**Kick-off memo: handling arm for fruit packhouses**

Melon and squash packhouses lift full crates by hand and pick over single fruit by hand. They want one machine for both jobs. We will build a floor-mounted six-axis industrial robot arm, delivered with a gripper for single fruit. Plan for 1,000 a year.

Targets:
- Payload 120 kg at the tool face, its centre up to 200 mm beyond that face and 100 mm off its axis.
- Reach of at least 2,100 mm, level, from the swing axis to the wrist centre.
- At least 90°/s on the first three axes and 130°/s on the wrist's. The base sweeps at least 280°.
- Repeatability ±0.5 mm.
- At most 1,800 kg with gripper, for the customers' forklifts.
- The base with its sockets stands within 1,150 by 850 mm.
- If the electricity fails, neither the load nor the fruit may drop.
- Fruit is round, 140 to 200 mm across, up to 3 kg.
- Dusty halls at 5 to 45 °C, no hosing down, two shifts a day for ten years.

It must fit:
- tools made to ISO 9409-1-125-6-M10;
- our present control cabinet: 200 V three-phase, with cables ending in heavy-duty plugs of sizes 24 B and 10 B;
- shop air at 6 bar in an 8 mm hose;
- M20 floor anchors.

Cost: 45,000 dollars to build, without the cabinet.

We are machine builders who work from castings. Our mills bore fits up to 100 mm; anything larger queues for the one portal machine. Fitters are scarce, so adjustments belong on the bench and not on the standing robot.

## Design

**What 120 kg does at full reach**

I start with the link lengths. A lower arm of 950 mm, leaning 75° forward from a shoulder 250 mm ahead of the swing axis, and a forearm of 1,240 mm set 210 mm above the elbow reach 250 + 950 sin 75° + √(1240² + 210²) = 2,425 mm. That clears 2,100 with room for work away from the extreme pose.

At the wrist, the load's centre lies 200 mm from the bend axis to the tool face, 200 beyond it, and 100 to the side. Bend and roll must each hold 120 × 9.81 × √(0.4² + 0.1²) = 485 Nm, and the flange axis 120 × 9.81 × 0.1 = 118 Nm. About the shoulder I estimate 7.4 kNm from all the weights with the load at the flange: 5.2 on the lower arm and 2.2 on the elbow's drive. The load's extra 200 mm adds 0.24 kNm to the latter.

**Where the elbow motor goes**

A motor and reducer at the elbow is the simplest layout. They weigh 79 kg together, and 79 × 9.81 × 0.92 m puts another 0.7 kNm on the shoulder. I put both drives in the turret's cheeks instead, facing each other. The near one turns the lower arm. The far one turns a crank, and a link parallel to the arm carries its motion to the tail of the elbow housing. The crank also carries a counterweight. The price is a second limit: crank and arm must stay between 24° and 159° apart. Rubber buffers stand 0.3° past each end.

Both drives are the same: a 4.8 kW servo, a cycloidal reducer of 161:1 and a cast motor plate. One design bought and made twice serves the cost aim. 30 Nm × 161 is 4.8 kNm, or about 4.0 after losses. That covers the crank's 2.4 kNm, but not the lower arm's 5.2.

**Carrying the lower arm's 5.2 kNm**

Dead weight 0.6 m behind the shoulder would have to be 5,200 / (9.81 × 0.6) = 880 kg, which breaks the 1,800 kg limit. Two spring cans weigh far less. Each hangs from the elbow axis and pulls on a stud 230 mm above the shoulder. Upright, that distance is 720 mm; at 75° it is 918, so the rod draws out 198 mm. Two nested springs in each can then pull 11.7 kN, and 2 × 11.7 × 0.23 = 5.4 kNm. The drive is left with differences of up to about 1.5 kNm, and with acceleration. The springs are shot peened, because they work at every stroke for ten years. One 80 mm shaft through the elbow carries both cans, so their pull goes into the iron arm and not through the aluminium housing.

**The swing axis and its cables**

A cable loop outside the base would snag over a 280° sweep. I choose a hollow reducer and lead everything up its middle through a pipe of 70 mm bore. A pinion of 25 teeth drives a gear of 115, and with the reducer's 35.6 that makes 164:1. The reducer's own main bearings take the tilt, so there is no second bearing to align. I estimate 10 kNm at rest and 18 in an emergency stop, against a rating of 20. With the arm pointing toward a corner, the worst of the eight anchors then sees 18 × √((0.285 / 0.90)² + (0.335 / 0.67)²) = 11 kN.

At full stretch I estimate 2.7 kJ of motion at 100°/s, or 1,770 kg m². The motor gives full torque only to 1,500 rpm, so it brings that and its own rotor to speed in about 1 s. If the axis runs into its stop at full speed, the steel post should bend at about 90 kN and be renewed; whether the casting bears that has to be worked out.

**Three wrist motors behind the elbow**

A wrist motor weighs 15 kg. Two of them at the wrist would add 30 × 9.81 × 1.24 = 365 Nm about the elbow. Behind the elbow they help to balance the forearm. Three concentric shafts run through the tube to a hollow roll reducer and, by bevels and spur gears, to the bend and flange reducers. Overall ratios are 85, 116 and 81, so 3,000 rpm gives at least 155°/s. The drives hold 600, 600 and 400 Nm against 485, 485 and 118, which leaves over 100 Nm for the weight of the bend body and its drive.

An aluminium tube 844 mm long grows about 0.3 mm more than steel over 40 K. The middle and inner shafts therefore slide in hexagon sockets at the wrist. The bevel shafts sit in cartridges whose bearings are set on the bench. Their 90 mm bores stay within our mills' reach.

**Castings, and what they ask**

At 1,000 a year, patterns cost less per arm than welding and stress relieving. Base, crank, counterweight and motor plates are grey iron. Turret, lower arm, link and bend body are ductile iron. Elbow housing, forearm tube, wrist housing and covers are A356, because they hang far out. Castings get draft, 4 mm of stock on most machined faces, and bosses where screws land. All fits over 100 mm go to the portal machine or the lathe. That includes the wrist's pilots of 128 to 150 mm and the bend body's 115 mm bearing seat: our mills bore fits only up to 100 mm, and from them the worst might go together slightly tight. Plain shafts and pins are turned from 42CrMo4, gears and bevel shafts are case-hardened 16MnCr5, and brackets are laser cut.

The reducers are bought with their bolt holes, so I can't ream dowel holes through both parts. Each link is centred by a pilot. On every reducer but the flange's, a dowel fits only the flanks of a slot in the link, with 1 mm free toward the pilot and away from it.

**Holding a melon**

Fingers alone would have to squeeze a 3 kg fruit hard enough to lift it by friction. One cup from above needs a clean crown. I use four fingers, each with a 45 mm bellows cup. At 0.5 bar below atmosphere, if the ejector holds that, a cup pulls 1,590 mm² × 0.05 = 80 N. Four cups at a friction of 0.3 carry 95 N, against 29 N of weight. A 20 mm cylinder closes the fingers with about 130 N, or some 16 N at each cup in mid-stroke. The lips stand from 116 to 234 mm apart.

With both valve coils off, the fingers close and the cups suck. The gripper hangs from stock slotted profile, which costs little and takes valves and clips anywhere.

**Cables, assembly, service**

Power, signal and air plug in at a plate behind the base. Loose PTFE cores take the twist in the pipe. The harness crosses the shoulder near its axis, climbs inside the lower arm and reaches the wrist motors round the tail. The gripper's bundle hangs in two loops.

Axis 1 is built upside down on the turret and then turned over. The crank's reducer goes into its cheek first, then arm and crank between the cheeks as one group. The other reducer, the plates and the motors follow from outside. The forearm and wrist are built on a bench. Gear rooms and pivots have grease nipples. Gauge pins and zero marks set the axes.

**Check against the brief**

- Payload: met by static torque on every axis. Acceleration at full load is to be tested, and the tilting moment that the wrist's reducers may carry is to be confirmed by their supplier.
- Reach: met, 2,425 mm against 2,100.
- Speed: met by gearing, 100°/s on the slowest main axis and 150°/s on the slowest wrist axis, against 90 and 130. At 90°/s the elbow's 4.8 kW, less losses, give 4,000 W / 1.57 rad/s = 2.5 kNm against 2.4 at full reach, so full speed with full load is to be tested.
- Sweep: met, 330° against 280°.
- Repeatability and ten years' life: to be tested, once the lives of springs, bearings and reducers are worked out for two shifts.
- Mass: met, 1,570 kg of 1,800.
- Floor space: met, 1,026 by 750 mm over the battery case, within 1,150 by 850.
- Power failure: met at rest for the load, missed for the fruit; a stop from full speed is to be tested. The main brakes hold 40 × 161 = 6.4 kNm, the wrist's at least 12 × 81 = 970 Nm. The fruit stays held while air lasts, but the compressor stops with the electricity. Before release, the fingers must get tips that reach under the fruit and a spring that keeps them closed, and hold 3 kg in a test with the air shut off and the gripper at its steepest working tilt. The tips' reach has to be worked out, and so has the spring's force, against which the cylinder must still open the fingers; the model has neither part.
- Fruit size: met by the cups. Open, they clear a 200 mm fruit by (234 − 200) / 2 = 17 mm a side; whether tips that reach under it can pass as well is to be checked. Lifting 3 kg without bruises is to be tested.
- Dust and temperature: sealed gear rooms and sliding shafts are provided; to be tested.
- Tool face, plugs, air and anchors: met in size, with six M10 on a 125 mm circle, sockets 24 B and 10 B, an 8 mm inlet and 24 mm holes for M20. The sockets' contacts must be compared with the cabinet's.
- Adjustment on the bench: met for the bevel bearings, missed for the elbow bearings and the two overtravel dogs. The elbow's spacer is ground to suit its bearings, which go into the arm on the standing robot; they must be fitted and measured before the arm goes between the cheeks. The dogs are turned at mastering; a gauge must set them on the crank beforehand.
- Cost: not costed; parts and hours have to be priced against 45,000 dollars before release. Twin drives, castings, two motor sizes and stock profile serve it.

Weak spots, still open:
- The gripper takes some of the bend axis's travel, and near the base some of the elbow's. The lost angles have to be worked out and put to the buyer; if he needs them, the beams must change.
- The main reducers need spigots ordered at 274 mm. The outlines of the swing and wrist reducers must be agreed with their supplier before patterns are cut.
- The wrist's large bores lengthen the queue at the one portal machine. Before release, its hours for 1,000 arms a year have to be worked out.
- The wrist housing's far wall has heavy places that may hold shrinkage voids, so first castings should be cut open.
- Seven screws hold the forearm, since the roll pinion leaves no depth for an eighth. The load puts 120 × 9.81 × 1.71 = 2.0 kNm on them, about 3 kN on the worst against 45 kN of preload; the forearm's weight and emergency stops are to be added.

design.py (build123d, millimetres) builds the pieces and their assembly, and ends with product, the parts list, where each made piece names the folder of its shop programs. Its other words: bodies: what moves as one, the first standing still; joins: how the copies of a body hold; joints: a tree, each at 0 in the pose drawn; stops: copies that meet at the end of a range; loops: pins that close a linkage; couples: gears, screws, belts and cables; springs: their two ends; order: each copy with the way it comes from, and how far; show: about six seconds of the product at work; stands: false if it is held, hung or bolted down; mounted: what a wall, door or bench holds; yearly: how many are made in a year; spec: the ratings, loads, sizes and flows of such a product; drives: what moves each axis; tools: tool points with their payload; harnesses: wires and cables with their ends, holds and runs, cut to length. Part 1 of 7:

FILE: design.py
import math
from bisect import bisect
from functools import cache
from itertools import accumulate
from types import SimpleNamespace as Sizes

from build123d import *


# ---------------------------------------------------------------- axes and pose
SHOULDER_AHEAD, SHOULDER_HEIGHT = 250, 1000  # from the swing axis and the floor
ARM_LENGTH, CRANK_RADIUS = 950, 590  # the sides of the parallelogram
FOREARM_OFFSET, FOREARM_LENGTH, FLANGE_REACH = 210, 1240, 200
LEAN, RISE, BEND_DOWN = 4, 15, 105  # lower arm from upright, forearm from level, flange from the forearm
LEAN_FORWARD, LEAN_BACK, RISE_MOST = 75, 65, 30
SHUT, OPEN = 24, 159  # the limits between crank and lower arm
OVERRUN = 0.3  # from each of these limits to its buffer
BALANCER_PIVOT, BALANCER_SIDE = 230, 340  # above the shoulder axis, and out from the middle plane
STOCK, DRAFT, PILOT_PLAY = 4, 1.5, 0.04  # on castings; a pilot's play comes off its diameter
HOUSED = 0.02  # interference of a bearing's outer ring in its seat; half of it for small bearings
SEAT_CLEAR = 22  # how far above a seat its cutter clears the casting
LEAD_IN, SEAL_LEAD_IN, LEAD_ANGLE = 1, 2, 30  # lengths of a bore's lead-in, for steel and for rubber; rubber likes 20 degrees
SLIP, PRESS, LIGHT_PRESS = 0.03, 0.05, 0.035  # off a shaft's diameter; on a ground pin's that is pressed into iron or aluminium
DOWEL, DOWEL_DEEP, DOWEL_OUT = 10, 10, 8  # is pressed into each reducer, and clocks the link on it
DOWEL_FLOAT = 1  # a dowel's room each way in its slot, toward the pilot and away from it
ZERO_MARK, GAUGE_PIN = (3.5, 3), 14  # for mastering: dots that line up across axes 1, 4, 5 and 6, and pin holes across 2 and 3
PITCH = {3: 0.5, 4: 0.7, 5: 0.8, 6: 1, 8: 1.25, 10: 1.5, 12: 1.75, 16: 2, 20: 2.5}
PLUG_PITCH, PLUG_LONG, PLUG_RING = 1.5, 12, 1.5  # screw plugs DIN 908 M12x1.5, on copper rings DIN 7603
PORT, PORT_PITCH, STEM_PITCH = 9.73, 0.907, 1  # G1/8, and the cup stems' M10x1
CLEARANCE = {3: 3.4, 4: 4.5, 5: 5.5, 6: 6.6, 8: 9, 10: 11, 12: 13.5, 16: 17.5, 20: 24}
WASHER = 1.6  # thickness for M6 and M8
CAP_HEAD = {3: (5.5, 2.5), 4: (7, 3), 5: (8.5, 4), 6: (10, 5), 8: (13, 6), 10: (16, 8), 12: (18, 10), 16: (24, 14)}  # ISO 4762: head, socket


def polar(radius, angle):
    return radius * math.cos(math.radians(angle)), radius * math.sin(math.radians(angle))


def around(circle, angles, z=0):
    """Places on a bolt circle: at the given angles, or so many evenly, half a step off the x axis."""
    angles = [(k + 0.5) * 360 / angles for k in range(angles)] if isinstance(angles, int) else angles
    return [Pos(*polar(circle / 2, a), z) for a in angles]


def on(frames, places):
    """Each of the places in each of the frames."""
    frames, places = (v if isinstance(v, list) else [v] for v in (frames, places))
    return [frame * place for frame in frames for place in places]


def spots(points, z=0):
    return [Pos(x, y, z) for x, y in points]


def both_sides(half):
    """An outline that is symmetric about x, from its upper half."""
    return [*half, *((x, -y, *r) for x, y, *r in reversed(half))]


def up(z):
    return Pos(0, 0, z)


def spin(angle):
    return Rot(0, 0, angle)


HERE, FLIP, OTHER_SIDE = Pos(), Rot(180, 0, 0), Rot(0, 180, 0)
TO_X, FROM_X, TO_Y, FROM_Y = Rot(0, 90, 0), Rot(0, -90, 0), Rot(-90, 0, 0), Rot(90, 0, 0)  # z turned to +x, -x, +y, -y
SIDES = [HERE, FLIP]  # near and far

# In the links' frames x and y lie in the arm's plane, and z points to the near side.
SHOULDER = Pos(SHOULDER_AHEAD, 0, SHOULDER_HEIGHT) * FROM_Y
DRIVES = [SHOULDER, SHOULDER * OTHER_SIDE]  # lower arm, crank
ARM = SHOULDER * spin(90 - LEAN)
ELBOW_AT, CRANK_PIN = polar(ARM_LENGTH, 90 - LEAN), polar(CRANK_RADIUS, 180 + RISE)
LINK = SHOULDER * Pos(*CRANK_PIN) * spin(90 - LEAN)
ELBOW = SHOULDER * Pos(*ELBOW_AT) * spin(RISE)
TUBE_AXIS = Pos(0, FOREARM_OFFSET) * TO_X
FOREARM = ELBOW * TUBE_AXIS  # z along the tube
WRIST = ELBOW * Pos(FOREARM_LENGTH, FOREARM_OFFSET)
BEND = WRIST * spin(-BEND_DOWN)
FLANGE = BEND * TO_X  # z toward the tool
TOOL = FLANGE * up(FLANGE_REACH) * spin(90) * FLIP  # x forward, z toward the wrist
BALANCER_LENGTH = math.hypot(ELBOW_AT[0], ELBOW_AT[1] - BALANCER_PIVOT)
BALANCER_LEAN = math.degrees(math.asin(ELBOW_AT[0] / BALANCER_LENGTH))
CANS = [SHOULDER * Pos(*ELBOW_AT) * spin(-BALANCER_LEAN) * side * up(BALANCER_SIDE) for side in (HERE, OTHER_SIDE)]  # y up the can, z outward

# ---------------------------------------------------------------- motors, reducers, bearings
MAIN_MOTOR = Sizes(square=176, flange=20, length=300, cap=60, pilot=114.3, circle=200, screw=12, shaft=35, reach=79, seat=34, key=(10, 8, 3.3),
                   front=(40, 80, 18), rear=(25, 52, 15), stator=156, rotor=94, stack=(-200, -60), brake=(-268, -228))  # inside
WRIST_MOTOR = Sizes(square=130, flange=16, length=322, cap=52, pilot=110, circle=145, screw=8, shaft=24, reach=50, seat=36, key=(8, 7, 3.3),
                    front=(30, 62, 16), rear=(20, 47, 14), stator=114, rotor=66, stack=(-222, -60), brake=(-290, -250))  # inside
MOTOR_PILOT, CAP_WALL, CAP_SPIGOT, CAP_SCREW_AT = 8, 3, 14, 8
POWER_SOCKET, ENCODER_SOCKET = Pos(0, -106, -215) * FROM_Y, Pos(0, -102, -275) * FROM_Y  # mouths on a main motor
WRIST_POWER_SOCKET, WRIST_ENCODER_SOCKET = Pos(8, 80, -38) * Rot(0, -105, 0), Pos(0, -74, -252)
# The swing and wrist reducers have the class and ratio of catalogue units, but their outer sizes and bolt circles are only near the catalogue's
# Cycloidal reducers, z from the output face toward the input
# The main reducers are ordered with spigots of 274, which leave 6 mm of iron between the pilot bores and the bolt holes
# The wrist's three are of the single-stage kind, whose eccentric shaft comes with its bearings in the carrier
MAIN_REDUCER = Sizes(ratio=161, length=125, carrier=245, body=274, body_z=(22, 118), flange=325, flange_z=(72, 102), bolts=around(300, 16), screw=12,
                     output=around(190, 12), output_screw=16, bore=58)
SWING_REDUCER = Sizes(ratio=35.6, length=115, carrier=340, body=380, body_z=(14, 115), flange=440, flange_z=(75, 105), screw=12,
                      bolts=on(spin(2.5), around(410, 16)), output=around(280, 12), output_screw=16, bore=110)
ROLL_REDUCER = Sizes(ratio=37, length=106, carrier=150, body=176, body_z=(6, 102), flange=228, flange_z=(6, 34), screw=10,
                     bolts=around(208, [a + b for a in (45, 135, 225, 315) for b in (-8, 8)]), output=around(122, 8), output_screw=10, bore=66)
BEND_REDUCER = Sizes(ratio=31, length=58, carrier=128, body=150, body_z=(14, 56), flange=183, flange_z=(31, 46), bolts=around(167, 12), screw=8,
                     output=around(104, 8), output_screw=8, bore=32)
FLANGE_REDUCER = Sizes(ratio=37, length=70, carrier=116, body=128, body_z=(10, 66), flange=159, flange_z=(25, 43), bolts=around(145, 12), screw=6,
                       output=around(98, 6), output_screw=8, bore=26)
# Bore, outside, width
ELBOW_BEARING, LINK_BEARING, BEVEL_BEARING = (80, 110, 20), (40, 68, 19), (25, 47, 15)  # 32916, 32008, 32005
ELBOW_SEAL, LINK_SEAL, PIPE_SEAL, BEND_SEAL, ROLL_SEAL, GEARBOX_SEAL = (90, 110, 12), (50, 68, 8), (80, 100, 10), (90, 115, 9), (65, 85, 10), (56, 72, 8)
HUB_BEARING, CENTRE_BEARING, STUB_BEARING, NOSE_BEARING = (90, 160, 30), (80, 110, 16), (40, 62, 12), (25, 47, 12)  # 6218, 6916, 6908, 6005
NEEDLE_BEARING = (18, 24, 12)  # HK1812
OUTER_BEARING, MIDDLE_BEARING, INNER_BEARING = (50, 80, 16), (30, 42, 7), (15, 24, 5)  # 6010, 6806, 6802; the seals of the last two shut the gaps between the shafts
NECK_BEARING, THROAT_BEARING, IDLER_BEARING, BEND_BEARING = (30, 62, 16), (15, 35, 11), (20, 37, 9), (90, 115, 13)  # 6206, 6202, 6904, 6818
ROLLERS = {  # by bore: widths of cone and cup, their corners, roller, rollers, angles of the cup's race and the rollers, apex, from there to a roller
    80: (20, 15, 1, 1, 7.2, 34, 13, 12.1, -213.5, 228), 40: (19, 14.5, 1, 1, 6.6, 22, 13.856, 12.358, -114.304, 126.157),
    25: (15, 11.5, 0.6, 0.6, 5.2, 19, 15.996, 13.995, -65.17, 74.429)}
EYE_BEARING, EYE_RING, EYE_BALL = (25, 42, 20), 16, 35.5  # GE 25
KEY_5, KEY_6, KEY_8 = (5, 5, 2.3, 16), (6, 6, 2.8, 18), (8, 7, 3.3, 18)  # DIN 6885: wide, high, depth in the hub, long
CIRCLIPS = {15: (14.3, 1, 3.6, 2.2, 1.7, 3.4, 3.3), 20: (19, 1.2, 4, 2.6, 2, 4, 3.6), 30: (28.6, 1.5, 5, 3.5, 2, 4, 4.2),
            50: (47, 2, 6.9, 5.1, 2.5, 5, 6.3)}  # DIN 471: groove, thickness, lug, back, plier hole, lug's width, gap
INPUT_BEARING, INPUT_BEARING_Z = 12, (22, 44)  # the bearings of a reducer's input in its carrier, drawn as a collar so much larger
MAIN_BEARING, MAIN_BEARING_IN = 6, 8  # a carrier's main bearings in its case likewise, so far in from the ends
BACKLASH = 0.1

# ---------------------------------------------------------------- base and swing axis
# Axis 1 runs on the main bearings of its reducer alone: 10 kNm of tilt at rest, and 18 in an emergency stop
FOOT, FOOT_THICK, DRUM, SKIRT, BASE_TOP = (840, 750), 28, 650, 492, 315
REDUCER_FLOOR, FLOOR_UNDER, SUMP = 220, 182, (62, 122, 198)  # the sump's radii and floor
BASE_RIBS, SWING_DRAIN = [41, 139, 221, 319], Pos(0, SKIRT / 2 + 3, SUMP[2] + 7) * TO_Y
FIXTURE_SEATS, BASE_EARTH = spots([(392, -120), (392, 120)], FOOT_THICK), Pos(-200, 340, FOOT_THICK)  # for the mastering fixture; for the site's earth
TUNNEL_END, TUNNEL_WIDE, TUNNEL_HIGH = -560, 340, 230
ANCHORS = [(i * x, j * y) for x, y in ((380, 235), (285, 335)) for i in (1, -1) for j in (1, -1)]  # M20
DECK = REDUCER_FLOOR + SWING_REDUCER.flange_z[1]  # the turret's underside
TURRET_DOWEL = spin(92.5) * Pos(205, 0, DECK)
DECK_RADIUS, DECK_RIM, DECK_HUB, SWING_PAD = 294, 366, 420, 440
PIPE_BORE, PIPE_FOOT, PIPE_TOP, PIPE_SEAT = 70, FLOOR_UNDER - 6, SWING_PAD + 8, 44
SWING_MARKS = [spin(BASE_RIBS[1]) * Pos(DECK_RADIUS - 1, 0, z) * TO_X for z in (BASE_TOP - 10, DECK + 16)]
# The swing stop sits in a slot of the base. Its post bends at about 90 kN, takes up a run-in at full speed (2.7 kJ in 40 degrees), and is then renewed
STOP_RADIUS, STOP_HEIGHT, STOP_POST, STOP_SLOT, STOP_BEAM = 375, 292, 13, 10, 50
BUFFER, ARM_BUFFER = (50, 30, 10, 12), (80, 40, 12, 16)  # across, high, stud, its length
STOP_PAD, SWING_STOP, SWING_STOP_FOOT = Pos(-STOP_RADIUS, 0, TUNNEL_HIGH - 6), (60, 130, 96), 25
SWING_STOP_SCREWS = [(0, -44), (0, 44)]
STOP_LUG, HUB_PLUG, HUB_NIPPLE = 74, Pos(*polar(150, 130), DECK_HUB), Pos(*polar(150, 160), DECK_HUB)
SWING_BUFFERS = on(Pos(-STOP_RADIUS, 0, STOP_HEIGHT), on([FROM_Y, TO_Y], up(STOP_POST)))
PANEL = Pos(TUNNEL_END, 0, 117) * FROM_X * spin(-90)  # x toward the near side, y up, z out of the base
PANEL_SIZE, PANEL_WINDOW, PANEL_THICK, SHEET = (324, 210), (280, 164), 4, 3
PANEL_SCREWS = [(x, y) for x in (-151, 151) for y in (-70, 0, 70)]
PANEL_SOCKETS = [(Pos(-66, 42), 130), (Pos(55, 42), 83)]  # housings of size 24 B and 10 B, by their screws
AIR_INLET, EARTH_STUD, BATTERY_AT, BATTERY_SCREWS = (121, 48), (-118, -20), (45, -24), [(-78, 0), (78, 0)]
SHELF = Pos(TUNNEL_END, 0, 66)
SHELF_SIZE, SHELF_LIP, SHELF_SCREWS = (280, 250), 28, [(-95, -68), (-45, -68), (95, -68)]
BOARD_THICK, STANDOFF = 1.6, 10
ENCODER_BOARD, ENCODER_BOARD_SIZE = Pos(105, -15, SHEET + STANDOFF) * spin(90), (190, 60)
SWING_MODULE, SWING_PINION, CENTRE_GEAR, SWING_MOTOR_ANGLE = 2.5, 25, 115, 250
SWING_MOTOR = Pos(*polar(SWING_MODULE * (SWING_PINION + CENTRE_GEAR) / 2, SWING_MOTOR_ANGLE), SWING_PAD)
CENTRE_GEAR_AT, CENTRE_GEAR_SCREWS = 363, around(132, 6)
MAST, MAST_THICK, MAST_BEND = Pos(125, 10, DECK_HUB), 5, 8
MAST_FOOT, MAST_SCREWS, MAST_CLIP = (46, 80), [(-22, 32), (22, 32)], (-12, 280)

# ---------------------------------------------------------------- turret and shoulder
RING, CHEEK_IN, CHEEK_OUT, RING_GROOVE = 390, 170, 300, 352
OUTPUT_FACE, PLATE_RIM, PLATE_BOSS, MOTOR_FACE = 150, 332, 240, 310
CHEEK_FOOT = DECK + 6 - SHOULDER_HEIGHT
CHEEK = [(-200, CHEEK_FOOT), (60, CHEEK_FOOT), (RING / 2, -150, 300), (RING / 2, RING / 2, 194), (-200, RING / 2, 194)]
CHEEK_POCKET = [(-178, CHEEK_FOOT + 45, 30), (49, CHEEK_FOOT + 45, 30), (181, -105, 26), (70, -196, 150), (-178, -196, 30)]
CHEEK_LUG, LUG_IN = [(-92, 150), (72, 150), (36, 290, 20), (-74, 290, 20)], 246
CHEEK_EARS, EAR_REACH, CHEEK_PAD = around(2 * 193, [21, 45, 135, 159]), 202, (-170, -168)  # tapped for lifting brackets
CABLE_HOLE, CHEEK_WEB = (-20, -350), 20  # the motor plugs pass this hole, and a split gland then closes it and grips the harness
CHEEK_GLANDS = on(SHOULDER * Pos(*CABLE_HOLE), on(SIDES, up(CHEEK_IN + CHEEK_WEB)))
CHEEK_GLAND, CHEEK_GLAND_SCREWS = (14, 124, 10), around(108, 4)  # bore, flange, its thickness
STOP_BLOCK, STOP_BLOCK_THICK = [(-72, 45, 3), (-72, -30, 6), (-14, -45), (0, -45, 1), (0, 45)], 56  # its heel stands on a ledge of the turret
STOP_SEAT, STOP_SCREWS, SHOULDER_BUFFER = Pos(-205, -66, 202), [(-15, 22), (15, 22)], Pos(-36, 45) * TO_Y
# Buffers on brackets inside the cheeks, by their tips, x toward the cheek: for the lower arm's lug going forward, and for the crank going down
BUFFER_PLANE, LUG_RADIUS, LUG_ANGLE, CRANK_HEEL = 122, 222, 237, (270, 128)
FORWARD_TIP = spin(90 - LEAN_FORWARD - OVERRUN + LUG_ANGLE) * Pos(LUG_RADIUS, 0, BUFFER_PLANE) * TO_Y * spin(-90)
CRANK_TIP = spin(180 + RISE_MOST + OVERRUN) * Pos(*CRANK_HEEL, -BUFFER_PLANE) * FROM_Y * spin(-90)
BUFFER_FOOT = up(-ARM_BUFFER[1])
CHEEK_BUFFERS = on(on(SHOULDER, [FORWARD_TIP, CRANK_TIP]), BUFFER_FOOT)
# A gauge pin passes through the near cheek into the lug at 50 degrees forward, and through the far one into the crank with the forearm level
GAUGE_LEAN, ARM_GAUGE, CRANK_GAUGE = 50, spin(LUG_ANGLE) * Pos(236, 26), Pos(-181, -100)
PLATE_PLUG, PLATE_NIPPLE = (-45, 103), (104, 0)

# ---------------------------------------------------------------- lower arm: along, front, rear, far, near
ARM_ROWS = [(-157, -157, 157, -70, 150), (60, -157, 150, -70, 150), (140, -158, 130, -70, 150), (215, -160, 117, -70, 150), (290, -163, 111, -70, 165),
            (490, -166, 105, -70, 162), (600, -165, 102, -76, 156), (727, -158, 96, -112, 148), (824, -136, 88, -136, 142), (893, -108, 82, -140, 140),
            (ARM_LENGTH + 80, -80, 80, -140, 140)]
ARM_WALL, ARM_HEAD, ARM_EARS, ELBOW_SEAT = 18, 144, 90, 105
ARM_WINDOW, ARM_COVER = Pos(414, -68, -74) * FLIP, (340, 130)
ARM_COVER_SCREWS = [(x, y) for x in (-148, 0, 148) for y in (-54, 54)]
ARM_CLIPS, ARM_EARTH, ARM_CLIP_FACE = [(305, -50), (525, -60)], (415, -80), 16
ARM_LUG, ARM_LUG_FOOT = [(110, 0), (262, 0, 6), (262, 48, 15), (110, 95)], 80  # meets the forward buffer
HUB_FACE, HUB_JOURNAL = -80, (-78, -109)  # the crank carries the lower arm's far side, so that both reducers share its tilt
HEAD_RIB, HEAD_RIB_OUT = Pos(ARM_LENGTH, 0) * spin(-60), 88  # for the elbow bearings' nipples
HEAD_NIPPLES = on(on(HEAD_RIB, SIDES), Pos(HEAD_RIB_OUT, 0) * Rot(0, -DRAFT, 0) * up(127) * TO_X)
ARM_STOP, ARM_STOP_TIP, ARM_HOLES = polar(250, 16.5), 215, [(394, -86), (394, -102)]  # the stop boss passes 10 mm outside the turret's ears
SWITCH, SWITCH_PAD = (27, 52, 24), Pos(168, 134) * spin(25)
ARM_SWITCH = SWITCH_PAD * Rot(-DRAFT, 0, 0) * up(-45) * TO_Y

# ---------------------------------------------------------------- crank, weight and link
CRANK_PARTING, CRANK_IN, CRANK_HUB = -122, -93, 290
WEIGHT = [(-838, -275, 40), (-500, -275, 30), (-532, -36, 52), (-745, -17, 120), (-838, -48, 30)]
CRANK_WEB = [(-545, -38), (-545, -265), (-330, -225), (-330, -92)]
CRANK_RIB = [(-560, -228), (-560, -270), (0, -135), (0, 60), (-200, -52, 150), (-378, -78, 50)]
WEIGHT_POCKET = [(-802, -239, 25), (-542, -239, 25), (-565, -70, 25), (-745, -56, 80), (-802, -75, 25)]  # evens the walls
FORK_IN, FORK_OUT, WEIGHT_FAR, WEIGHT_THICK = 42, 85, 165, 90
WEIGHT_SCREWS = [(-812, -150), (-800, -240), (-640, -244)]
# Two dogs on the crank trip the arm's switch where the parallelogram shuts and where it opens: a dog's edge is at the middle of the switch's face
# just past the limit, before the buffer meets. Each turns about its off-centre screw, to be set by a degree either way at mastering
DOG, DOG_HIGH, DOG_THROW, DOG_SEAT, TRIP = 30, 14, 4, -89, 0.1
SWITCH_FACE = (ARM_SWITCH * Pos(0, SWITCH[1] / 2, SWITCH[2] / 2)).position
DOG_RADIUS, SWITCH_ANGLE = math.hypot(SWITCH_FACE.X, SWITCH_FACE.Y), math.degrees(math.atan2(SWITCH_FACE.Y, SWITCH_FACE.X))
DOG_ANGLES = [180 + RISE + SWITCH_ANGLE - limit + side * (TRIP + math.degrees(DOG / 2 / DOG_RADIUS)) for limit, side in ((SHUT, 1), (OPEN, -1))]
DOG_SCREWS = around(2 * (DOG_RADIUS - DOG_THROW), DOG_ANGLES, DOG_SEAT)
SHUT_PAD = Pos(-335, -71) * spin(8.3)  # where the crank's upper edge meets the buffer on the lower arm
SHUT_LUG = spin(SHUT - OVERRUN - 180 - RISE) * SHUT_PAD * Pos(0, ARM_BUFFER[1] - 2)
SHUT_BUFFER = SHUT_LUG * up(-60) * Rot(DRAFT, 0, 0) * up(60 - BUFFER_PLANE) * FROM_Y
LINK_WIDE, LINK_THICK, LINK_EYE, LINK_FACE, LINK_SHOULDER = (58, 66), 56, 106, 38, 8
LINK_POCKETS = [(65, 128), (146, 764), (782, 885)]
PIN_SCREWS = around(70, 4)
LINK_NIPPLES = on([FROM_Y, Pos(ARM_LENGTH, 0) * TO_Y], up(LINK_EYE / 2))

# ---------------------------------------------------------------- balancers, along the can from the elbow axis
CAN, CAN_BORE, CAN_TOP, CAN_END, CAN_THREAD = 190, 178, 100, 650, 182
CAN_HEAD, CAN_CAP, PISTON_AT, PISTON_THICK, ROD = 20, 25, 145, 20, 25  # inside
ROD_BUSH, ROD_STUD, ROD_NECK, ROD_FLATS = (32, 30), 23, (13, 5), 22  # bush: outside, long; the neck is a relief DIN 76-A
SPRING_FITTED, SPRING_FREE = CAN_END - CAN_CAP - PISTON_AT - PISTON_THICK - (BALANCER_LENGTH - ARM_LENGTH + BALANCER_PIVOT), 515
SPRING_STEP = 6  # each spring is centred on a step of piston and cap
OUTER_SPRING, INNER_SPRING = (172, 18, 9, 0), (128, 13, 14, SPRING_STEP)  # outside, wire, active coils, height of its seats
SPRING_STEEL = "54SiCr6, hardened and tempered, 1600 MPa"  # shot peened, and wound with opposite hands so that their coils can't interlock
GUIDE_RING, GUIDE_RING_AT = (CAN_BORE - 5, CAN_BORE - 0.06, 9.5), PISTON_AT + 5  # the piston runs on it in the honed bore
EYE_THICK, EYE_LONG, EYE_END, EYE_WIDE, LUG_WIDE = 40, 50, 31, 72, 66
LUG_NIPPLE, EYE_NIPPLE = Pos(0, EYE_END) * TO_Y, Pos(-EYE_WIDE / 2, 0) * FROM_X
EYE_LOCK = Pos(0, EYE_LONG - 15, -EYE_THICK / 2) * FLIP  # a set screw on the rod's stud

# ---------------------------------------------------------------- elbow housing and forearm
ELBOW_CHEEK = [(-510, -78, 8), (-409, -82, 80), (-261, -47, 80), (62, -101, 86), (122, 87, 30), (122, 118, 10), (60, 160, 30), (-112, 225, 20), (-125, 124, 10),
               (-262, 124, 40), (-381, 63, 120), (-510, 45, 8)]
ELBOW_IN, ELBOW_OUT, ELBOW_BOSS_IN = 204, 225, 148
TAIL_FORK = [(-638, -76, 24), (-542, -76), (-495, -54), (-495, 46), (-638, 46, 24)]
TAIL_BEAM = [(-509, -62, 4), (-469, -45, 4), (-469, 20, 12), (-410, 20, 4), (-410, 44, 4), (-509, 44, 4)]  # takes the link's pull to the cheeks
TAIL_TIE = [(-521, 18, 4), (-412, 22, 4), (-412, 43, 4), (-521, 43, 4)]  # over the link
OPEN_LUG = spin(180 - OPEN - OVERRUN) * Pos(-400, 103 + ARM_BUFFER[1], 76)  # its buffer meets the lower arm's back
OPEN_BUFFER = OPEN_LUG * FROM_Y
WRIST_MOTOR_FACE, GEARBOX_BACK, GEARBOX_FRONT, GEARBOX_DRUM, GEARBOX_PILOT = -228, -145, -66, 252, 224
MODULE, DRIVE_PINION, DRIVE_WHEEL, FLANGE_PINION, FLANGE_WHEEL = 2, 46, 106, 22, 48  # the shafts and mitres turn 1,300 rpm at most
MOTOR_DROP = MODULE * (FLANGE_PINION + FLANGE_WHEEL) / 2
MOTOR_SPREAD = math.sqrt((MODULE * (DRIVE_PINION + DRIVE_WHEEL) / 2) ** 2 - MOTOR_DROP ** 2)
WRIST_MOTORS = {"roll": (-MOTOR_SPREAD, -MOTOR_DROP), "bend": (MOTOR_SPREAD, -MOTOR_DROP), "flange": (0, -MOTOR_DROP)}
MOTOR_PAD, MOTOR_PAD_CUT = (396, 126), (402, 132, 5)  # under the three motor flanges; it leaves 8 mm round the outer pilot bores and threads, and 6 mm of sand to each cheek
DISC, DISC_THICK, DISC_SCREWS = 150, 15, around(120, 6)
NAME_PAD = [(-208, 76, 4), (50, 76, 4), (50, 116, 4), (-208, 116, 4)]  # raised on each cheek
TAIL_HOLES, SPARE_HOLE, GEARBOX_PLUG = [(-477, 16), (-248, 73), (-248, 17)], (-92, -34), Pos(-187, 147, 201)
GEARBOX_NIPPLE = Pos(-187, 147, -201) * FLIP
TAIL_CLIP, TAIL_PASSAGE = Pos(-305, 42, 0) * FROM_Y, (-14, 150)
EDGE_CLIP = Pos(-392, 48, ELBOW_OUT) * spin(105)
JUNCTION, JUNCTION_SIZE, JUNCTION_SHEET = Pos(-571, -15, 222), (102, 116, 132), 2
JUNCTION_SIDES = {-1: 90, 1: JUNCTION_SIZE[2]}  # the lower one is short enough to pass the punch
JUNCTION_CLIPS = {1: (-20, -32), -1: (25, -20)}  # x and z on its upper and lower side
JUNCTION_SCREWS, JUNCTION_GLANDS = [(-38, 44), (-38, -44)], [(14, -92), (-28, -40)]
# The lid closes the box's front and the rest of its lower side, and the tail's fork is its floor; its slot passes over the laid harness
JUNCTION_LID, JUNCTION_LID_LEG, JUNCTION_LID_SLOT = Pos(JUNCTION_SIZE[0] / 2 + 2 * JUNCTION_SHEET, 0) * TO_X, (104, 70), 48
JUNCTION_LID_SCREWS = [Pos(x, -JUNCTION_SIZE[1] / 2, -76) * FROM_Y for x in (-25, 25)]
JUNCTION_EARTH = Pos(25, JUNCTION_SIZE[1] / 2, -113) * TO_Y  # bare of paint
TUBE, TUBE_FLANGE, TUBE_FLANGE_THICK, TUBE_END = 206, 260, 22, 772
# Seven M12 of class 10.9 at 45 kN each, on hardened washers and milled faces: 150 MPa on the aluminium. The roll pinion leaves no depth for an eighth
TUBE_SCREWS, TUBE_WASHER, TUBE_SCREW_FACE = around(284, [38, 52, 128, 142, 232, 308, 322]), (13, 24, 2.5), GEARBOX_FRONT + TUBE_FLANGE_THICK
TUBE_CORNERS = [spin(a) * Pos(150, 0, TUBE_SCREW_FACE + 12) * TO_X for a in (45, 135, 225, 315)]
TUBE_DOWEL, TUBE_DOWEL_AT = 8, spin(45) * Pos(124, 0, GEARBOX_FRONT)  # clocks the tube on the housing
# A ring screwed to the tube's rear face shuts the outer shaft's bearing in, and so holds all three drive shafts lengthwise
TUBE_BACK, RETAINER, RETAINER_SCREWS = up(GEARBOX_FRONT - 6) * FLIP, (73, 112, 3), around(96, 6)
TUBE_POCKETS = [spin(a) * Pos(94, 0, 726) * TO_X for a in (45, 135, 225, 315)]
TUBE_POCKET, TUBE_CLIP = (48, 54), Pos(0, -110, 760) * FROM_Y
TUBE_SCALLOP = [(94.5, 706), (104, 610), (120, 610), (120, 706)]  # leads a ball-ended driver into each pocket
TUBE_WALL = (660, 680)  # shuts the roll reducer's grease room
TUBE_NIPPLE, TUBE_DRAIN = (spin(a) * Pos(100.5, 0, 692) * TO_X for a in (18, -18))
TUBE_MARK = Pos(114, 0, TUBE_END - 6) * TO_X
BOX, BOX_SIZE, BOX_DEEP, LID_DEEP, BOX_WALL = Pos(48, 236, ELBOW_OUT), (326, 262), 75, 20, 3
BOX_SCREWS = [(-120, -100), (-120, -45), (15, -100)]
LID_SCREWS = [(x, y) for x in (-140, 140) for y in (-110, 110)]
BOX_GLANDS = [Pos(side * BOX_SIZE[0] / 2, y, BOX_DEEP) * Rot(0, side * 91, 0) * Pos(side * 42, 0) for side, y in ((-1, 20), (1, 10))]
VALVE_BOARD, VALVE_BOARD_SIZE, AIR_UNION = Pos(0, 70, BOX_WALL + STANDOFF), (90, 60), Pos(0, -20, BOX_WALL)

# ---------------------------------------------------------------- wrist, from its centre
WRIST_OUTLINE = both_sides([(155, 150, 100), (-70, 146, 400), (-200, 133, 120), (-340, 85, 40), (-396, 46, 15)])
WRIST_FACE, WRIST_GAP, THROAT, COVER_HIGH, COVER_WALL = 125, 84, -176, 48, 7  # widths
THROAT_SCOOP = [(-170, 68), (-204, 106), (-204, 200), (-170, 200)]  # takes the tool flange at the ends of axis 5
GASKET, GASKET_THICK, GASKET_GAP = both_sides([(152, 147, 97), (-70, 143, 397), (-199, 130, 117), (-339, 82, 37), (-393, 44, 12)]), 1, 0.85
COVER_SCREWS = both_sides([(136, 69), (71, 133), (-61, 133), (-193, 119), (-335, 72), (-381, 36)])
COVER_ROOM = both_sides([(126, 122, 85), (-190, 106, 100), (-326, 52, 25)])
COVER_JACKS = both_sides([(-211, 116)])  # tapped, to push the cover off its gasket
COVER_PLUGS, COVER_SEAT, NECK_PLUG = [(16, 76), (16, -76), (-299, 0)], 14, Pos(-418, 0, 103)
ROLL_FACE = TUBE_END + ROLL_REDUCER.flange_z[1] - FOREARM_LENGTH  # the roll reducer's output
NECK = [(113, ROLL_FACE - 8), (113, -430), (104, -412), (100, -385), (97, -330), (97, -290)]
SPUR, IDLER, BEND_WHEEL, GEAR_FACE, GEAR_PLANE = 40, 85, 65, 18, 134  # the trains under the covers
FLANGE_IDLER, BEND_IDLER = -MODULE * (IDLER + SPUR) / 2, -MODULE * (IDLER + BEND_WHEEL) / 2
FLANGE_CROSS, BEND_CROSS = 2 * FLANGE_IDLER, BEND_IDLER + FLANGE_IDLER
CROSS_AXES = [Pos(BEND_CROSS, 0) * FLIP, Pos(FLANGE_CROSS, 0), HERE]
IDLER_AXES = [Pos(BEND_IDLER, 0) * FLIP, Pos(FLANGE_IDLER, 0)]
MITRE = Sizes(module=4, teeth=20, face=16, addendum=3.2, root=2.15, back=50, front=28)  # stub teeth, round root
CARTRIDGE, CARTRIDGE_FLANGE, CARTRIDGE_SEAT, CARTRIDGE_SCREWS = 90, 118, 117, around(104, 4)
BEVEL_SHIM = 0.5  # picked at assembly, for the mitres' backlash
BEVEL_SEATS = (MITRE.back + BEVEL_SHIM + BEVEL_BEARING[2], 112)
BEND_FACE, BEND_SUPPORT, BEND_NOSE, BEND_TAIL, BEND_CAP_SCREWS = 72, 78, 135, 152, around(112, 4)
FLANGE_FACE = BEND_NOSE + FLANGE_REDUCER.flange_z[1]
BEND_WEB = (55, 72)  # carries the flange reducer's input beside its mitre
BEND_NIPPLE, BEND_DRAIN = Pos(-100, 64) * TO_Y, Pos(84, 64) * TO_Y
WRIST_MARKS = [Pos(ROLL_FACE, 0, -113) * FLIP, Pos(0, 145.5, -WRIST_GAP - 7) * TO_Y]
BEND_MARKS, FLANGE_MARK = [Pos(8 - BEND_TAIL, 0, -64) * FLIP, Pos(BEND_NOSE - 6, 80) * TO_Y], Pos(0, 80, 8) * TO_Y
TOOL_SCREWS, TOOL_DOWEL = around(125, 6), (62.5, 0)  # ISO 9409-1-125-6-M10
OUTER_END, MIDDLE_END, INNER_END = -106, -136, -162  # the drive shafts' rear ends along the forearm
ROLL_WHEEL_AT, BEND_WHEEL_AT, FLANGE_WHEEL_AT = -100, -130, -158

# ---------------------------------------------------------------- gripper, from the flange face
ADAPTER, BEAM = 10, (50, 100)
UPPER_BEAM, LOWER_BEAM, BEAM_BOLTS = (-74, 237), (-206, 151), [(-55, 0), (0, 0), (55, 0)]
BEAM_JOINT = -ADAPTER - BEAM[1]
NOSE_PLATE, NOSE_THICK, NOSE_SCREWS = (156, 322), 20, [(175, 0), (220, 0)]
HAND, HAND_TOP, HUB_AT, CYLINDER_PLATE_AT, CROSSHEAD_AT = Pos(283, 0), -190, -334, -424, -475
HEAD_THICK, HUB_THICK, CYLINDER_PLATE, HAND_PLATE, TIE_RODS = 20, 16, 8, 66, [(x, y) for x in (-25, 25) for y in (-25, 25)]
FINGER_PIVOT, FINGER_JOINT, CROSSHEAD_JOINT = (46, HUB_AT), (97, -541), (24, CROSSHEAD_AT)
FINGER = [(33, -333, 8), (46, -320, 8), (128, -422, 4), (142, -368, 3), (153, -371, 3), (128, -490, 4), (116, -492, 4), (106, -574, 3), (90, -590, 3), (80, -584, 3),
          (108, -436, 8)]
FINGER_THICK, FINGER_PLAY, PIVOT_LONG, JAM_NUT = 10, 0.15, 12, 3
FINGERS = [HAND * spin(a) * FROM_Y for a in (0, 90, 180, 270)]
FINGER_ROD, FINGER_ROD_LONG, HOLDER_REACH = Pos(98, -582) * spin(-45) * TO_X, 110, 15
CUP_TILT = 62  # of the stem against the rod
CUP_HOLDER = FINGER_ROD * up(FINGER_ROD_LONG + HOLDER_REACH) * FROM_X * spin(CUP_TILT)
CUP_STEM = CUP_HOLDER * TO_X  # z toward the hose
CYLINDER_STROKE = (-10, 15)
MANIFOLD, MANIFOLD_SIZE = Pos(75, -60, -127), (130, 20, 30)
MANIFOLD_PORTS, MANIFOLD_SCREWS = [-45, -25, 25, 45], [(-8, -8), (8, -8)]
GUSSET = [(-206, -158, 4), (-120, -158, 4), (-120, -107, 4), (-76, -107, 4), (-76, 15, 3), (-113, 15, 3), (-206, -70, 6)]
GUSSET_WINDOW = [(-150, -98, 4), (-112, -98, 4), (-112, -32, 4), (-150, -62, 4)]
GUSSET_THICK, GUSSET_SCREWS, GUSSET_CLIP = 8, [(-195, -135), (-135, -135)], (-165, -105)
BEAM_CLIPS = [(20, -35), (115, -35)]
VALVES, VALVE_SCREWS, REGULATOR, EJECTOR = Pos(238, 0, -ADAPTER), [(-48, 0), (-18, 0)], Pos(287, 0, BEAM_JOINT), Pos(205, -25, -85) * FROM_Y
REGULATOR_SCREWS = [(18, -16), (18, 16)]
CLIPS = {"trunk": 34, "arm": 22, "motor": 20, "tool": 13}  # bores of the cable clips


# ================================================================ features
def outline(corners):
    """A face through the corners (x, y), or (x, y, radius) where one is rounded."""
    if sum(p[0] * q[1] - p[1] * q[0] for p, q in zip(corners, corners[1:] + corners[:1])) < 0:
        corners = corners[::-1]
    bends, edges = [], []
    for before, corner, after in zip(corners[-1:] + corners[:-1], corners, corners[1:] + corners[:1]):
        at, radius = Vector(*corner[:2]), sum(corner[2:])
        a, b = ((Vector(*p[:2]) - at).normalized() for p in (before, after))
        half = math.radians(a.get_angle(b)) / 2
        leg = radius / math.tan(half)
        bends.append([at + a * leg, at + (a + b).normalized() * (radius / math.sin(half) - radius), at + b * leg] if radius else [at])
    for bend, following in zip(bends, bends[1:] + bends[:1]):
        edges += [Edge.make_three_point_arc(*bend)] if len(bend) > 1 else []
        edges += [Edge.make_line(bend[-1], following[0])] if (bend[-1] - following[0]).length > 1e-6 else []
    return Face(Wire(edges))


def oblong(wide, high, radius=0, x=0, y=0):
    return [(x + i * wide / 2, y + j * high / 2, radius) for i, j in ((-1, -1), (1, -1), (1, 1), (-1, 1))]


def octagon(flats, radius=0):
    return [(*polar(flats / 2 / math.cos(math.pi / 8), 22.5 + 45 * k), radius) for k in range(8)]


def hexagon(flats):
    return [polar(flats / math.sqrt(3), 60 * k) for k in range(6)]


def place(solid, at, mode):
    with Locations(*on(HERE, at)):
        add(solid, mode=mode)


def slab(corners, z0, z1, at=HERE, mode=Mode.ADD, draft=0, edge=0):
    """Extrudes an outline from z0 to z1; it narrows by the draft, and its far rim is rounded by edge."""
    with BuildPart() as feature:
        face = outline(corners).moved(up(z0))
        extrude(face if z1 > z0 else -face, abs(z1 - z0), taper=draft)
        if edge:
            fillet(feature.edges().group_by(Axis.Z)[-1 if z1 > z0 else 0], edge)
    place(feature.part, at, mode)


def chamfered(profile):
    """A turned profile of (diameter, z), or (diameter, z, chamfer), as plain points (radius, z)."""
    points, plain = [Vector(p[0] / 2, p[1]) for p in profile], []
    for k, (at, corner) in enumerate(zip(points, profile)):
        plain += [at + (points[(k + step) % len(points)] - at).normalized() * corner[2] for step in (-1, 1)] if corner[2:] else [at]
    return [(round(p.X, 4), round(p.Y, 4)) for p in plain]


def turned(profile, at=HERE, mode=Mode.ADD):
    spun(chamfered(profile), at, mode)


def spun(corners, at=HERE, mode=Mode.ADD):
    """Revolves an outline of (radius, z) about z."""
    with BuildPart() as feature:
        revolve(Plane.XZ * outline(corners), Axis.Z)
    place(feature.part, at, mode)


def rod(d, z0, z1, at=HERE, mode=Mode.ADD):
    with Locations(*on(at, up((z0 + z1) / 2))):
        Cylinder(d / 2, abs(z1 - z0), mode=mode)


def boss(d, z0, z1, at=HERE, mode=Mode.ADD, edge=3):
    """A cast boss or pocket, d across at z0, with draft toward z1."""
    spun([(0, z0), (d / 2, z0), (d / 2 - abs(z1 - z0) * math.tan(math.radians(2)), z1, edge), (0, z1)], at, mode)


def drilled(d, depth, at):
    rod(d, -depth, 0, at, Mode.SUBTRACT)


def tapped(size, depth, at):
    """Blind threads, drilled three pitches deeper."""
    core, deeper = round(size - PITCH[size] + 0.001, 1), depth + 3 * PITCH[size]
    turned([(0, 0), (size, 0), (size, -depth), (core, -depth), (core, -deeper), (0, -deeper)], at, Mode.SUBTRACT)


def machined(seats):
    """Faces, pilots and bores: (place, [(size, depth), ...]); a size is a diameter, or (wide, high, corner radius). A third number is a bore's lead-in."""
    for at, steps in seats:
        for (size, depth, *lead), mouth in zip(steps, [0, *(step[1] for step in steps)]):
            if isinstance(size, tuple):
                slab(oblong(*size), -depth, SEAT_CLEAR, at, Mode.SUBTRACT)
            else:
                rod(size, -depth, SEAT_CLEAR, at, Mode.SUBTRACT)
            for long in lead:
                flare = 2 * math.tan(math.radians(LEAD_ANGLE))
                turned([(0, -mouth), (size + flare * long, -mouth), (size - flare, -mouth - long - 1), (0, -mouth - long - 1)], at, Mode.SUBTRACT)


def dowel_place(unit):
    """On a reducer's output face, between two screws."""
    return Pos(unit.output[0].position.length, 0)


def dowel_slot(at, d=DOWEL, depth=DOWEL_OUT + 2):
    """A seat that fits a dowel at its flanks only. Its x points away from the pilot, so that the pilot centres and the dowel only clocks."""
    return at, [((d + 2 * DOWEL_FLOAT, d + SLIP, (d + SLIP) / 2), depth)]


def cast_hole(d, depth, at):
    """Drilled into a face that stays as cast."""
    rod(d, -depth, STOCK, at, Mode.SUBTRACT)


def keyway(bore, key, z0, z1):
    slab(oblong(bore / 2 + key[2], key[0], 0, (bore / 2 + key[2]) / 2), z0, z1, mode=Mode.SUBTRACT)


def key_place(shaft, key, z):
    """The floor of a shaft's key seat."""
    return Pos(shaft / 2 + key[2] - 0.3 - key[1], 0, z) * TO_X


def key_seat(shaft, key, z):
    slab(oblong(key[3], key[0], key[0] / 2), 0, key[1], key_place(shaft, key, z), Mode.SUBTRACT)


def groove(shaft, z, way):
    """A circlip's groove beside the face at z, as points in rising z."""
    d, thick = CIRCLIPS[shaft][:2]
    z0, z1 = sorted((z, z + way * (thick + 0.1)))
    return [(shaft, z0), (d, z0), (d, z1), (shaft, z1)]


def half_tooth(module, teeth, radius):
    """Half the angle of a 20 degree involute tooth at that radius."""
    base, involute = module * teeth / 2 * math.cos(math.radians(20)), lambda a: math.tan(a) - a
    return math.degrees((math.pi / 2 - BACKLASH / module) / teeth + involute(math.radians(20)) - involute(math.acos(min(base / radius, 1))))


def spur_teeth(module, teeth, z0, z1):
    """Cuts the gaps; a tooth stands on +x."""
    pitch = module * teeth / 2
    root, start, tip = pitch - 1.25 * module, max(pitch - 1.25 * module, pitch * 0.94), pitch + module + 0.1
    flank = [polar(r, 180 / teeth - half_tooth(module, teeth, r)) for r in (start, (start + tip) / 2, tip)]
    foot = polar(root, 180 / teeth - half_tooth(module, teeth, start))
    with BuildSketch() as gap:
        with BuildLine():
            ThreePointArc(*flank)
            Polyline((foot[0], 0), *([foot] if root < start else []), flank[0])
            Polyline(flank[2], (tip + 1, 0))
            mirror(about=Plane.XZ)
        make_face()
    place(Solid.extrude(gap.face().moved(up(z0)), (0, 0, z1 - z0)), [spin((k + 0.5) * 360 / teeth) for k in range(teeth)], Mode.SUBTRACT)


def meshing(turn, teeth, toward, mate):
    """How far a gear of `mate` teeth is turned to mesh with one that is turned by `turn` and has it in the direction `toward`."""
    return toward + 180 - (180 - (toward - turn) * teeth) % 360 / mate


def mitre_point(height, across=0, scale=1):
    """A point of a mitre gear's back cone, so high above the pitch cone; the apex is the origin."""
    pitch = MITRE.module * MITRE.teeth / 2
    return Vector(pitch + height / math.sqrt(2), across, pitch - height / math.sqrt(2)) * scale


def mitre_gap():
    """The gap at the heel as three arcs, flank, root and flank, each of three points (height, across)."""
    teeth = MITRE.teeth * math.sqrt(2)
    pitch = MITRE.module * teeth / 2
    flank = [polar(pitch + h, 180 / teeth - half_tooth(MITRE.module, teeth, pitch + h)) for h in (MITRE.addendum + 0.6, 0.4, -2.9)]
    flank = [(x - pitch, y + BACKLASH / 2) for x, y in flank]
    low, wide = flank[-1]
    floor = low + math.sqrt(max(MITRE.root ** 2 - wide ** 2, 0)) - MITRE.root
    return [flank, [(low, wide), (floor, 0), (low, -wide)], [(h, -y) for h, y in reversed(flank)]]


MITRE_RIM = [(2 * p.X, p.Z) for p in (mitre_point(MITRE.addendum, 0, MITRE.front / mitre_point(MITRE.addendum).Z), mitre_point(MITRE.addendum), mitre_point(-8))]


def mitre_teeth():
    wires = []
    for size in (0.55, 1.1):
        arcs = [[mitre_point(h, y, size) for h, y in arc] for arc in mitre_gap()]
        wires.append(Wire([*(Edge.make_three_point_arc(*arc) for arc in arcs), Edge.make_line(arcs[2][2], arcs[0][0])]))
    place(Solid.make_loft(wires, ruled=True), [spin((k + 0.5) * 360 / MITRE.teeth) for k in range(MITRE.teeth)], Mode.SUBTRACT)

def link_section(x, y0, y1, z0, z1, slope, power=5):
    """A full, nearly square outline across x; both halves lean in from the parting at z = 0."""
    y, half, edges = (y0 + y1) / 2, (y1 - y0) / 2, []
    for high in (z1, z0):
        lean = min(slope * abs(high), 0.6 * half)
        turns = [k * math.pi / 400 for k in range(401)]
        rise = [abs(math.sin(t)) ** (2 / power) if 0 < k < 400 else 0 for k, t in enumerate(turns)]
        fine = [Vector(x, y + (half - lean * r) * math.copysign(abs(math.cos(t)) ** (2 / power), math.cos(t)), high * r) for t, r in zip(turns, rise)]
        run = [0, *accumulate((b - a).length for a, b in zip(fine, fine[1:]))]
        marks = [(bisect(run, s := run[-1] * k / 12) - 1, s) for k in range(1, 12)]
        points = [fine[0], *(fine[i] + (fine[i + 1] - fine[i]) * ((s - run[i]) / (run[i + 1] - run[i])) for i, s in marks), fine[-1]]
        ways = [Vector(0, -lean, way * high).normalized() * (run[-1] / 12) for way in (1, -1)]
        edges.append(Edge.make_spline(points, ways, parameters=list(range(13)), scale=False))
    return Wire(edges)


def even(rows, count=40):
    """Rows at even steps, on curves through the given ones that never overshoot them."""
    steps = [math.hypot(b[0] - a[0], max(abs(v - u) for u, v in zip(a[1:], b[1:]))) for a, b in zip(rows, rows[1:])]
    rates = [[(v - u) / h for u, v in zip(a, b)] for a, b, h in zip(rows, rows[1:], steps)]
    slopes = [rates[0], *([2 * p * q / (p + q) if p * q > 0 else 0 for p, q in zip(a, b)] for a, b in zip(rates, rates[1:])), rates[-1]]
    for i in range(count):
        s, k = i * sum(steps) / (count - 1), 0
        while k < len(steps) - 1 and s > steps[k]:
            s, k = s - steps[k], k + 1
        t, h = s / steps[k], steps[k]
        yield [(1 + 2 * t) * (1 - t) ** 2 * a + t * (1 - t) ** 2 * h * p + t * t * (3 - 2 * t) * b + t * t * (t - 1) * h * q
               for a, b, p, q in zip(rows[k], rows[k + 1], slopes[k], slopes[k + 1])]


def link_body(rows, wall=0):
    """A smooth solid along x through the rows, with a barrel about z at each end; with wall, the room inside it."""
    rows = [(x, y0 + wall, y1 - wall, z0 + wall, z1 - wall) for x, y0, y1, z0, z1 in rows]

    def barrel(row, way):
        x, y0, y1, z0, z1 = row
        return [(x + way * (wall + y1 * (1 - math.sqrt(1 - f * f))), y0 * f, y1 * f, *(z * (1 - (1 - f) ** 4 * 1.3) for z in (z0, z1)))
                for f in (0.12, 0.2, 0.3, 0.4, 0.5, 0.6, 0.7, 0.8, 0.87, 0.93, 0.97, 0.99, 1)][::way]

    rows = list(even([*barrel(rows[0], 1), *rows[1:-1], *barrel(rows[-1], -1)]))
    near = [(rows[max(k - 1, 0)], rows[min(k + 1, len(rows) - 1)]) for k in range(len(rows))]
    steep = [min(math.hypot(1, max(abs(b[1] - a[1]), abs(b[2] - a[2])) / (b[0] - a[0])), 4) for a, b in near]
    return Solid.make_loft([link_section(*row, math.tan(math.radians(DRAFT)) * s) for row, s in zip(rows, steep)])


def motor_screws(motor, z=0):
    return around(motor.circle, 4, z)


def board_holes(size):
    return [(i * (size[0] / 2 - 6), j * (size[1] / 2 - 6)) for i in ((-1, 0, 1) if size[0] > 150 else (-1, 1)) for j in (-1, 1)]


def socket_screws(span, z=0):
    return spots([(x, y) for x in (-span / 2, span / 2) for y in (-16, 16)], z)


def clip_eye(bore):
    """The middle of a cable clip's loop, from its screw; the cable runs along z."""
    return Pos(bore / 2 + 12, 0, bore / 2 + 2) * TO_Y


# ================================================================ castings
@cache
def base_casting():
    skirt, floor, under = SKIRT / 2, REDUCER_FLOOR + 2 * STOCK, FLOOR_UNDER - STOCK
    with BuildPart() as base:
        slab(oblong(260, 30, 0, 360), 0, BASE_TOP - 1, [spin(a) for a in BASE_RIBS], draft=1.1)
        spun([(0, 0), (470, 0), (469, 36), (DECK_RADIUS + 1, 240), (DECK_RADIUS - 1, BASE_TOP), (0, BASE_TOP)], mode=Mode.INTERSECT)
        slab(oblong(*FOOT, 70), -STOCK, FOOT_THICK + 3, draft=DRAFT, edge=6)
        spun([(0, 0), (DRUM / 2 + 35, 0), (DRUM / 2 + 34, FOOT_THICK), (DRUM / 2, FOOT_THICK + 22, 30), (skirt + 3, 192, 20), (skirt, BASE_TOP, 3), (0, BASE_TOP)])
        slab(oblong(410, TUNNEL_WIDE + 12, 12, TUNNEL_END + 195), -STOCK, TUNNEL_HIGH, draft=DRAFT, edge=5)
        spun([(0, -10), (319, -10), (318, 20, 30), (230, under, 25), (38, under, 6), (36.5, floor), (SUMP[0] - 1, floor), (SUMP[0], SUMP[2], 1), (SUMP[1], SUMP[2], 1), (SUMP[1] + 1, floor),
              (228, floor, 4), (231, BASE_TOP + 20), (0, BASE_TOP + 20)], mode=Mode.SUBTRACT)
        slab(oblong(290, TUNNEL_WIDE - 16, 15, TUNNEL_END + 165), -10, TUNNEL_HIGH - 14, mode=Mode.SUBTRACT, draft=DRAFT, edge=8)
        slab(oblong(SWING_STOP[0] + 8, SWING_STOP[1] + 90, 8), 0, STOP_SLOT + 2, STOP_PAD, draft=DRAFT)
        slab(oblong(SWING_STOP[0] + 8, TUNNEL_WIDE - 10), -2, -STOP_BEAM, STOP_PAD, draft=3)  # carries the stop
        slab(oblong(*PANEL_WINDOW, 12), -30, 20, PANEL, Mode.SUBTRACT)
        split(bisect_by=Plane.YZ.offset(TUNNEL_END))
    return base.part


FLOOR_SCREWS = on(up(FLOOR_UNDER) * FLIP, SWING_REDUCER.output)
BASE_SEATS = [(FLIP * Pos(-70, 0), [((1100, 840, 40), 0)]), (FLOOR_SCREWS, [(32, 0)]),
              (up(REDUCER_FLOOR + STOCK), [(400, 0), (SWING_REDUCER.carrier, STOCK, LEAD_IN), (PIPE_SEAL[1], STOCK + PIPE_SEAL[2] + 2, SEAL_LEAD_IN), (84, 48)]),
              (spots(ANCHORS, FOOT_THICK), [(46, 0)]), ([*FIXTURE_SEATS, BASE_EARTH], [(32, 0)]), (STOP_PAD, [((SWING_STOP[0] + 24, SWING_STOP[1] + 0.1, 10), 0)])]
BASE_SLOT = dowel_slot(up(REDUCER_FLOOR) * dowel_place(SWING_REDUCER))


def make_base():
    with BuildPart() as base:
        add(base_casting())
        machined([*BASE_SEATS, BASE_SLOT])
        drilled(CLEARANCE[20], FOOT_THICK, spots(ANCHORS, FOOT_THICK))
        drilled(CLEARANCE[16], REDUCER_FLOOR - FLOOR_UNDER, FLOOR_SCREWS)
        drilled(DOWEL, DOWEL_DEEP, FIXTURE_SEATS)
        tapped(16, 34, on(STOP_PAD, spots(SWING_STOP_SCREWS)))
        tapped(8, 16, BASE_EARTH)
        cast_hole(12, PLUG_LONG + 2, SWING_DRAIN)
        drilled(12 - PLUG_PITCH, SWING_DRAIN.position.Y - SUMP[1] + 1, SWING_DRAIN)
        cast_hole(*ZERO_MARK, SWING_MARKS[0])
        tapped(6, 12, on(PANEL, spots(PANEL_SCREWS)))
    return base.part


SWING_STOP_STEPS = [(spots([(0, side * (STOP_POST + 32)) for side in (-1, 1)], SWING_STOP[2]), [((SWING_STOP[0] + 24, 64, 10), SWING_STOP[2] - SWING_STOP_FOOT)])]


def make_swing_stop():
    with BuildPart() as stop:
        slab(oblong(*SWING_STOP[:2]), 0, SWING_STOP[2])
        machined(SWING_STOP_STEPS)
        drilled(CLEARANCE[16], SWING_STOP_FOOT, spots(SWING_STOP_SCREWS, SWING_STOP_FOOT))
        drilled(10, 2 * STOP_POST, STOP_PAD.inverse() * SWING_BUFFERS[0])
    return stop.part
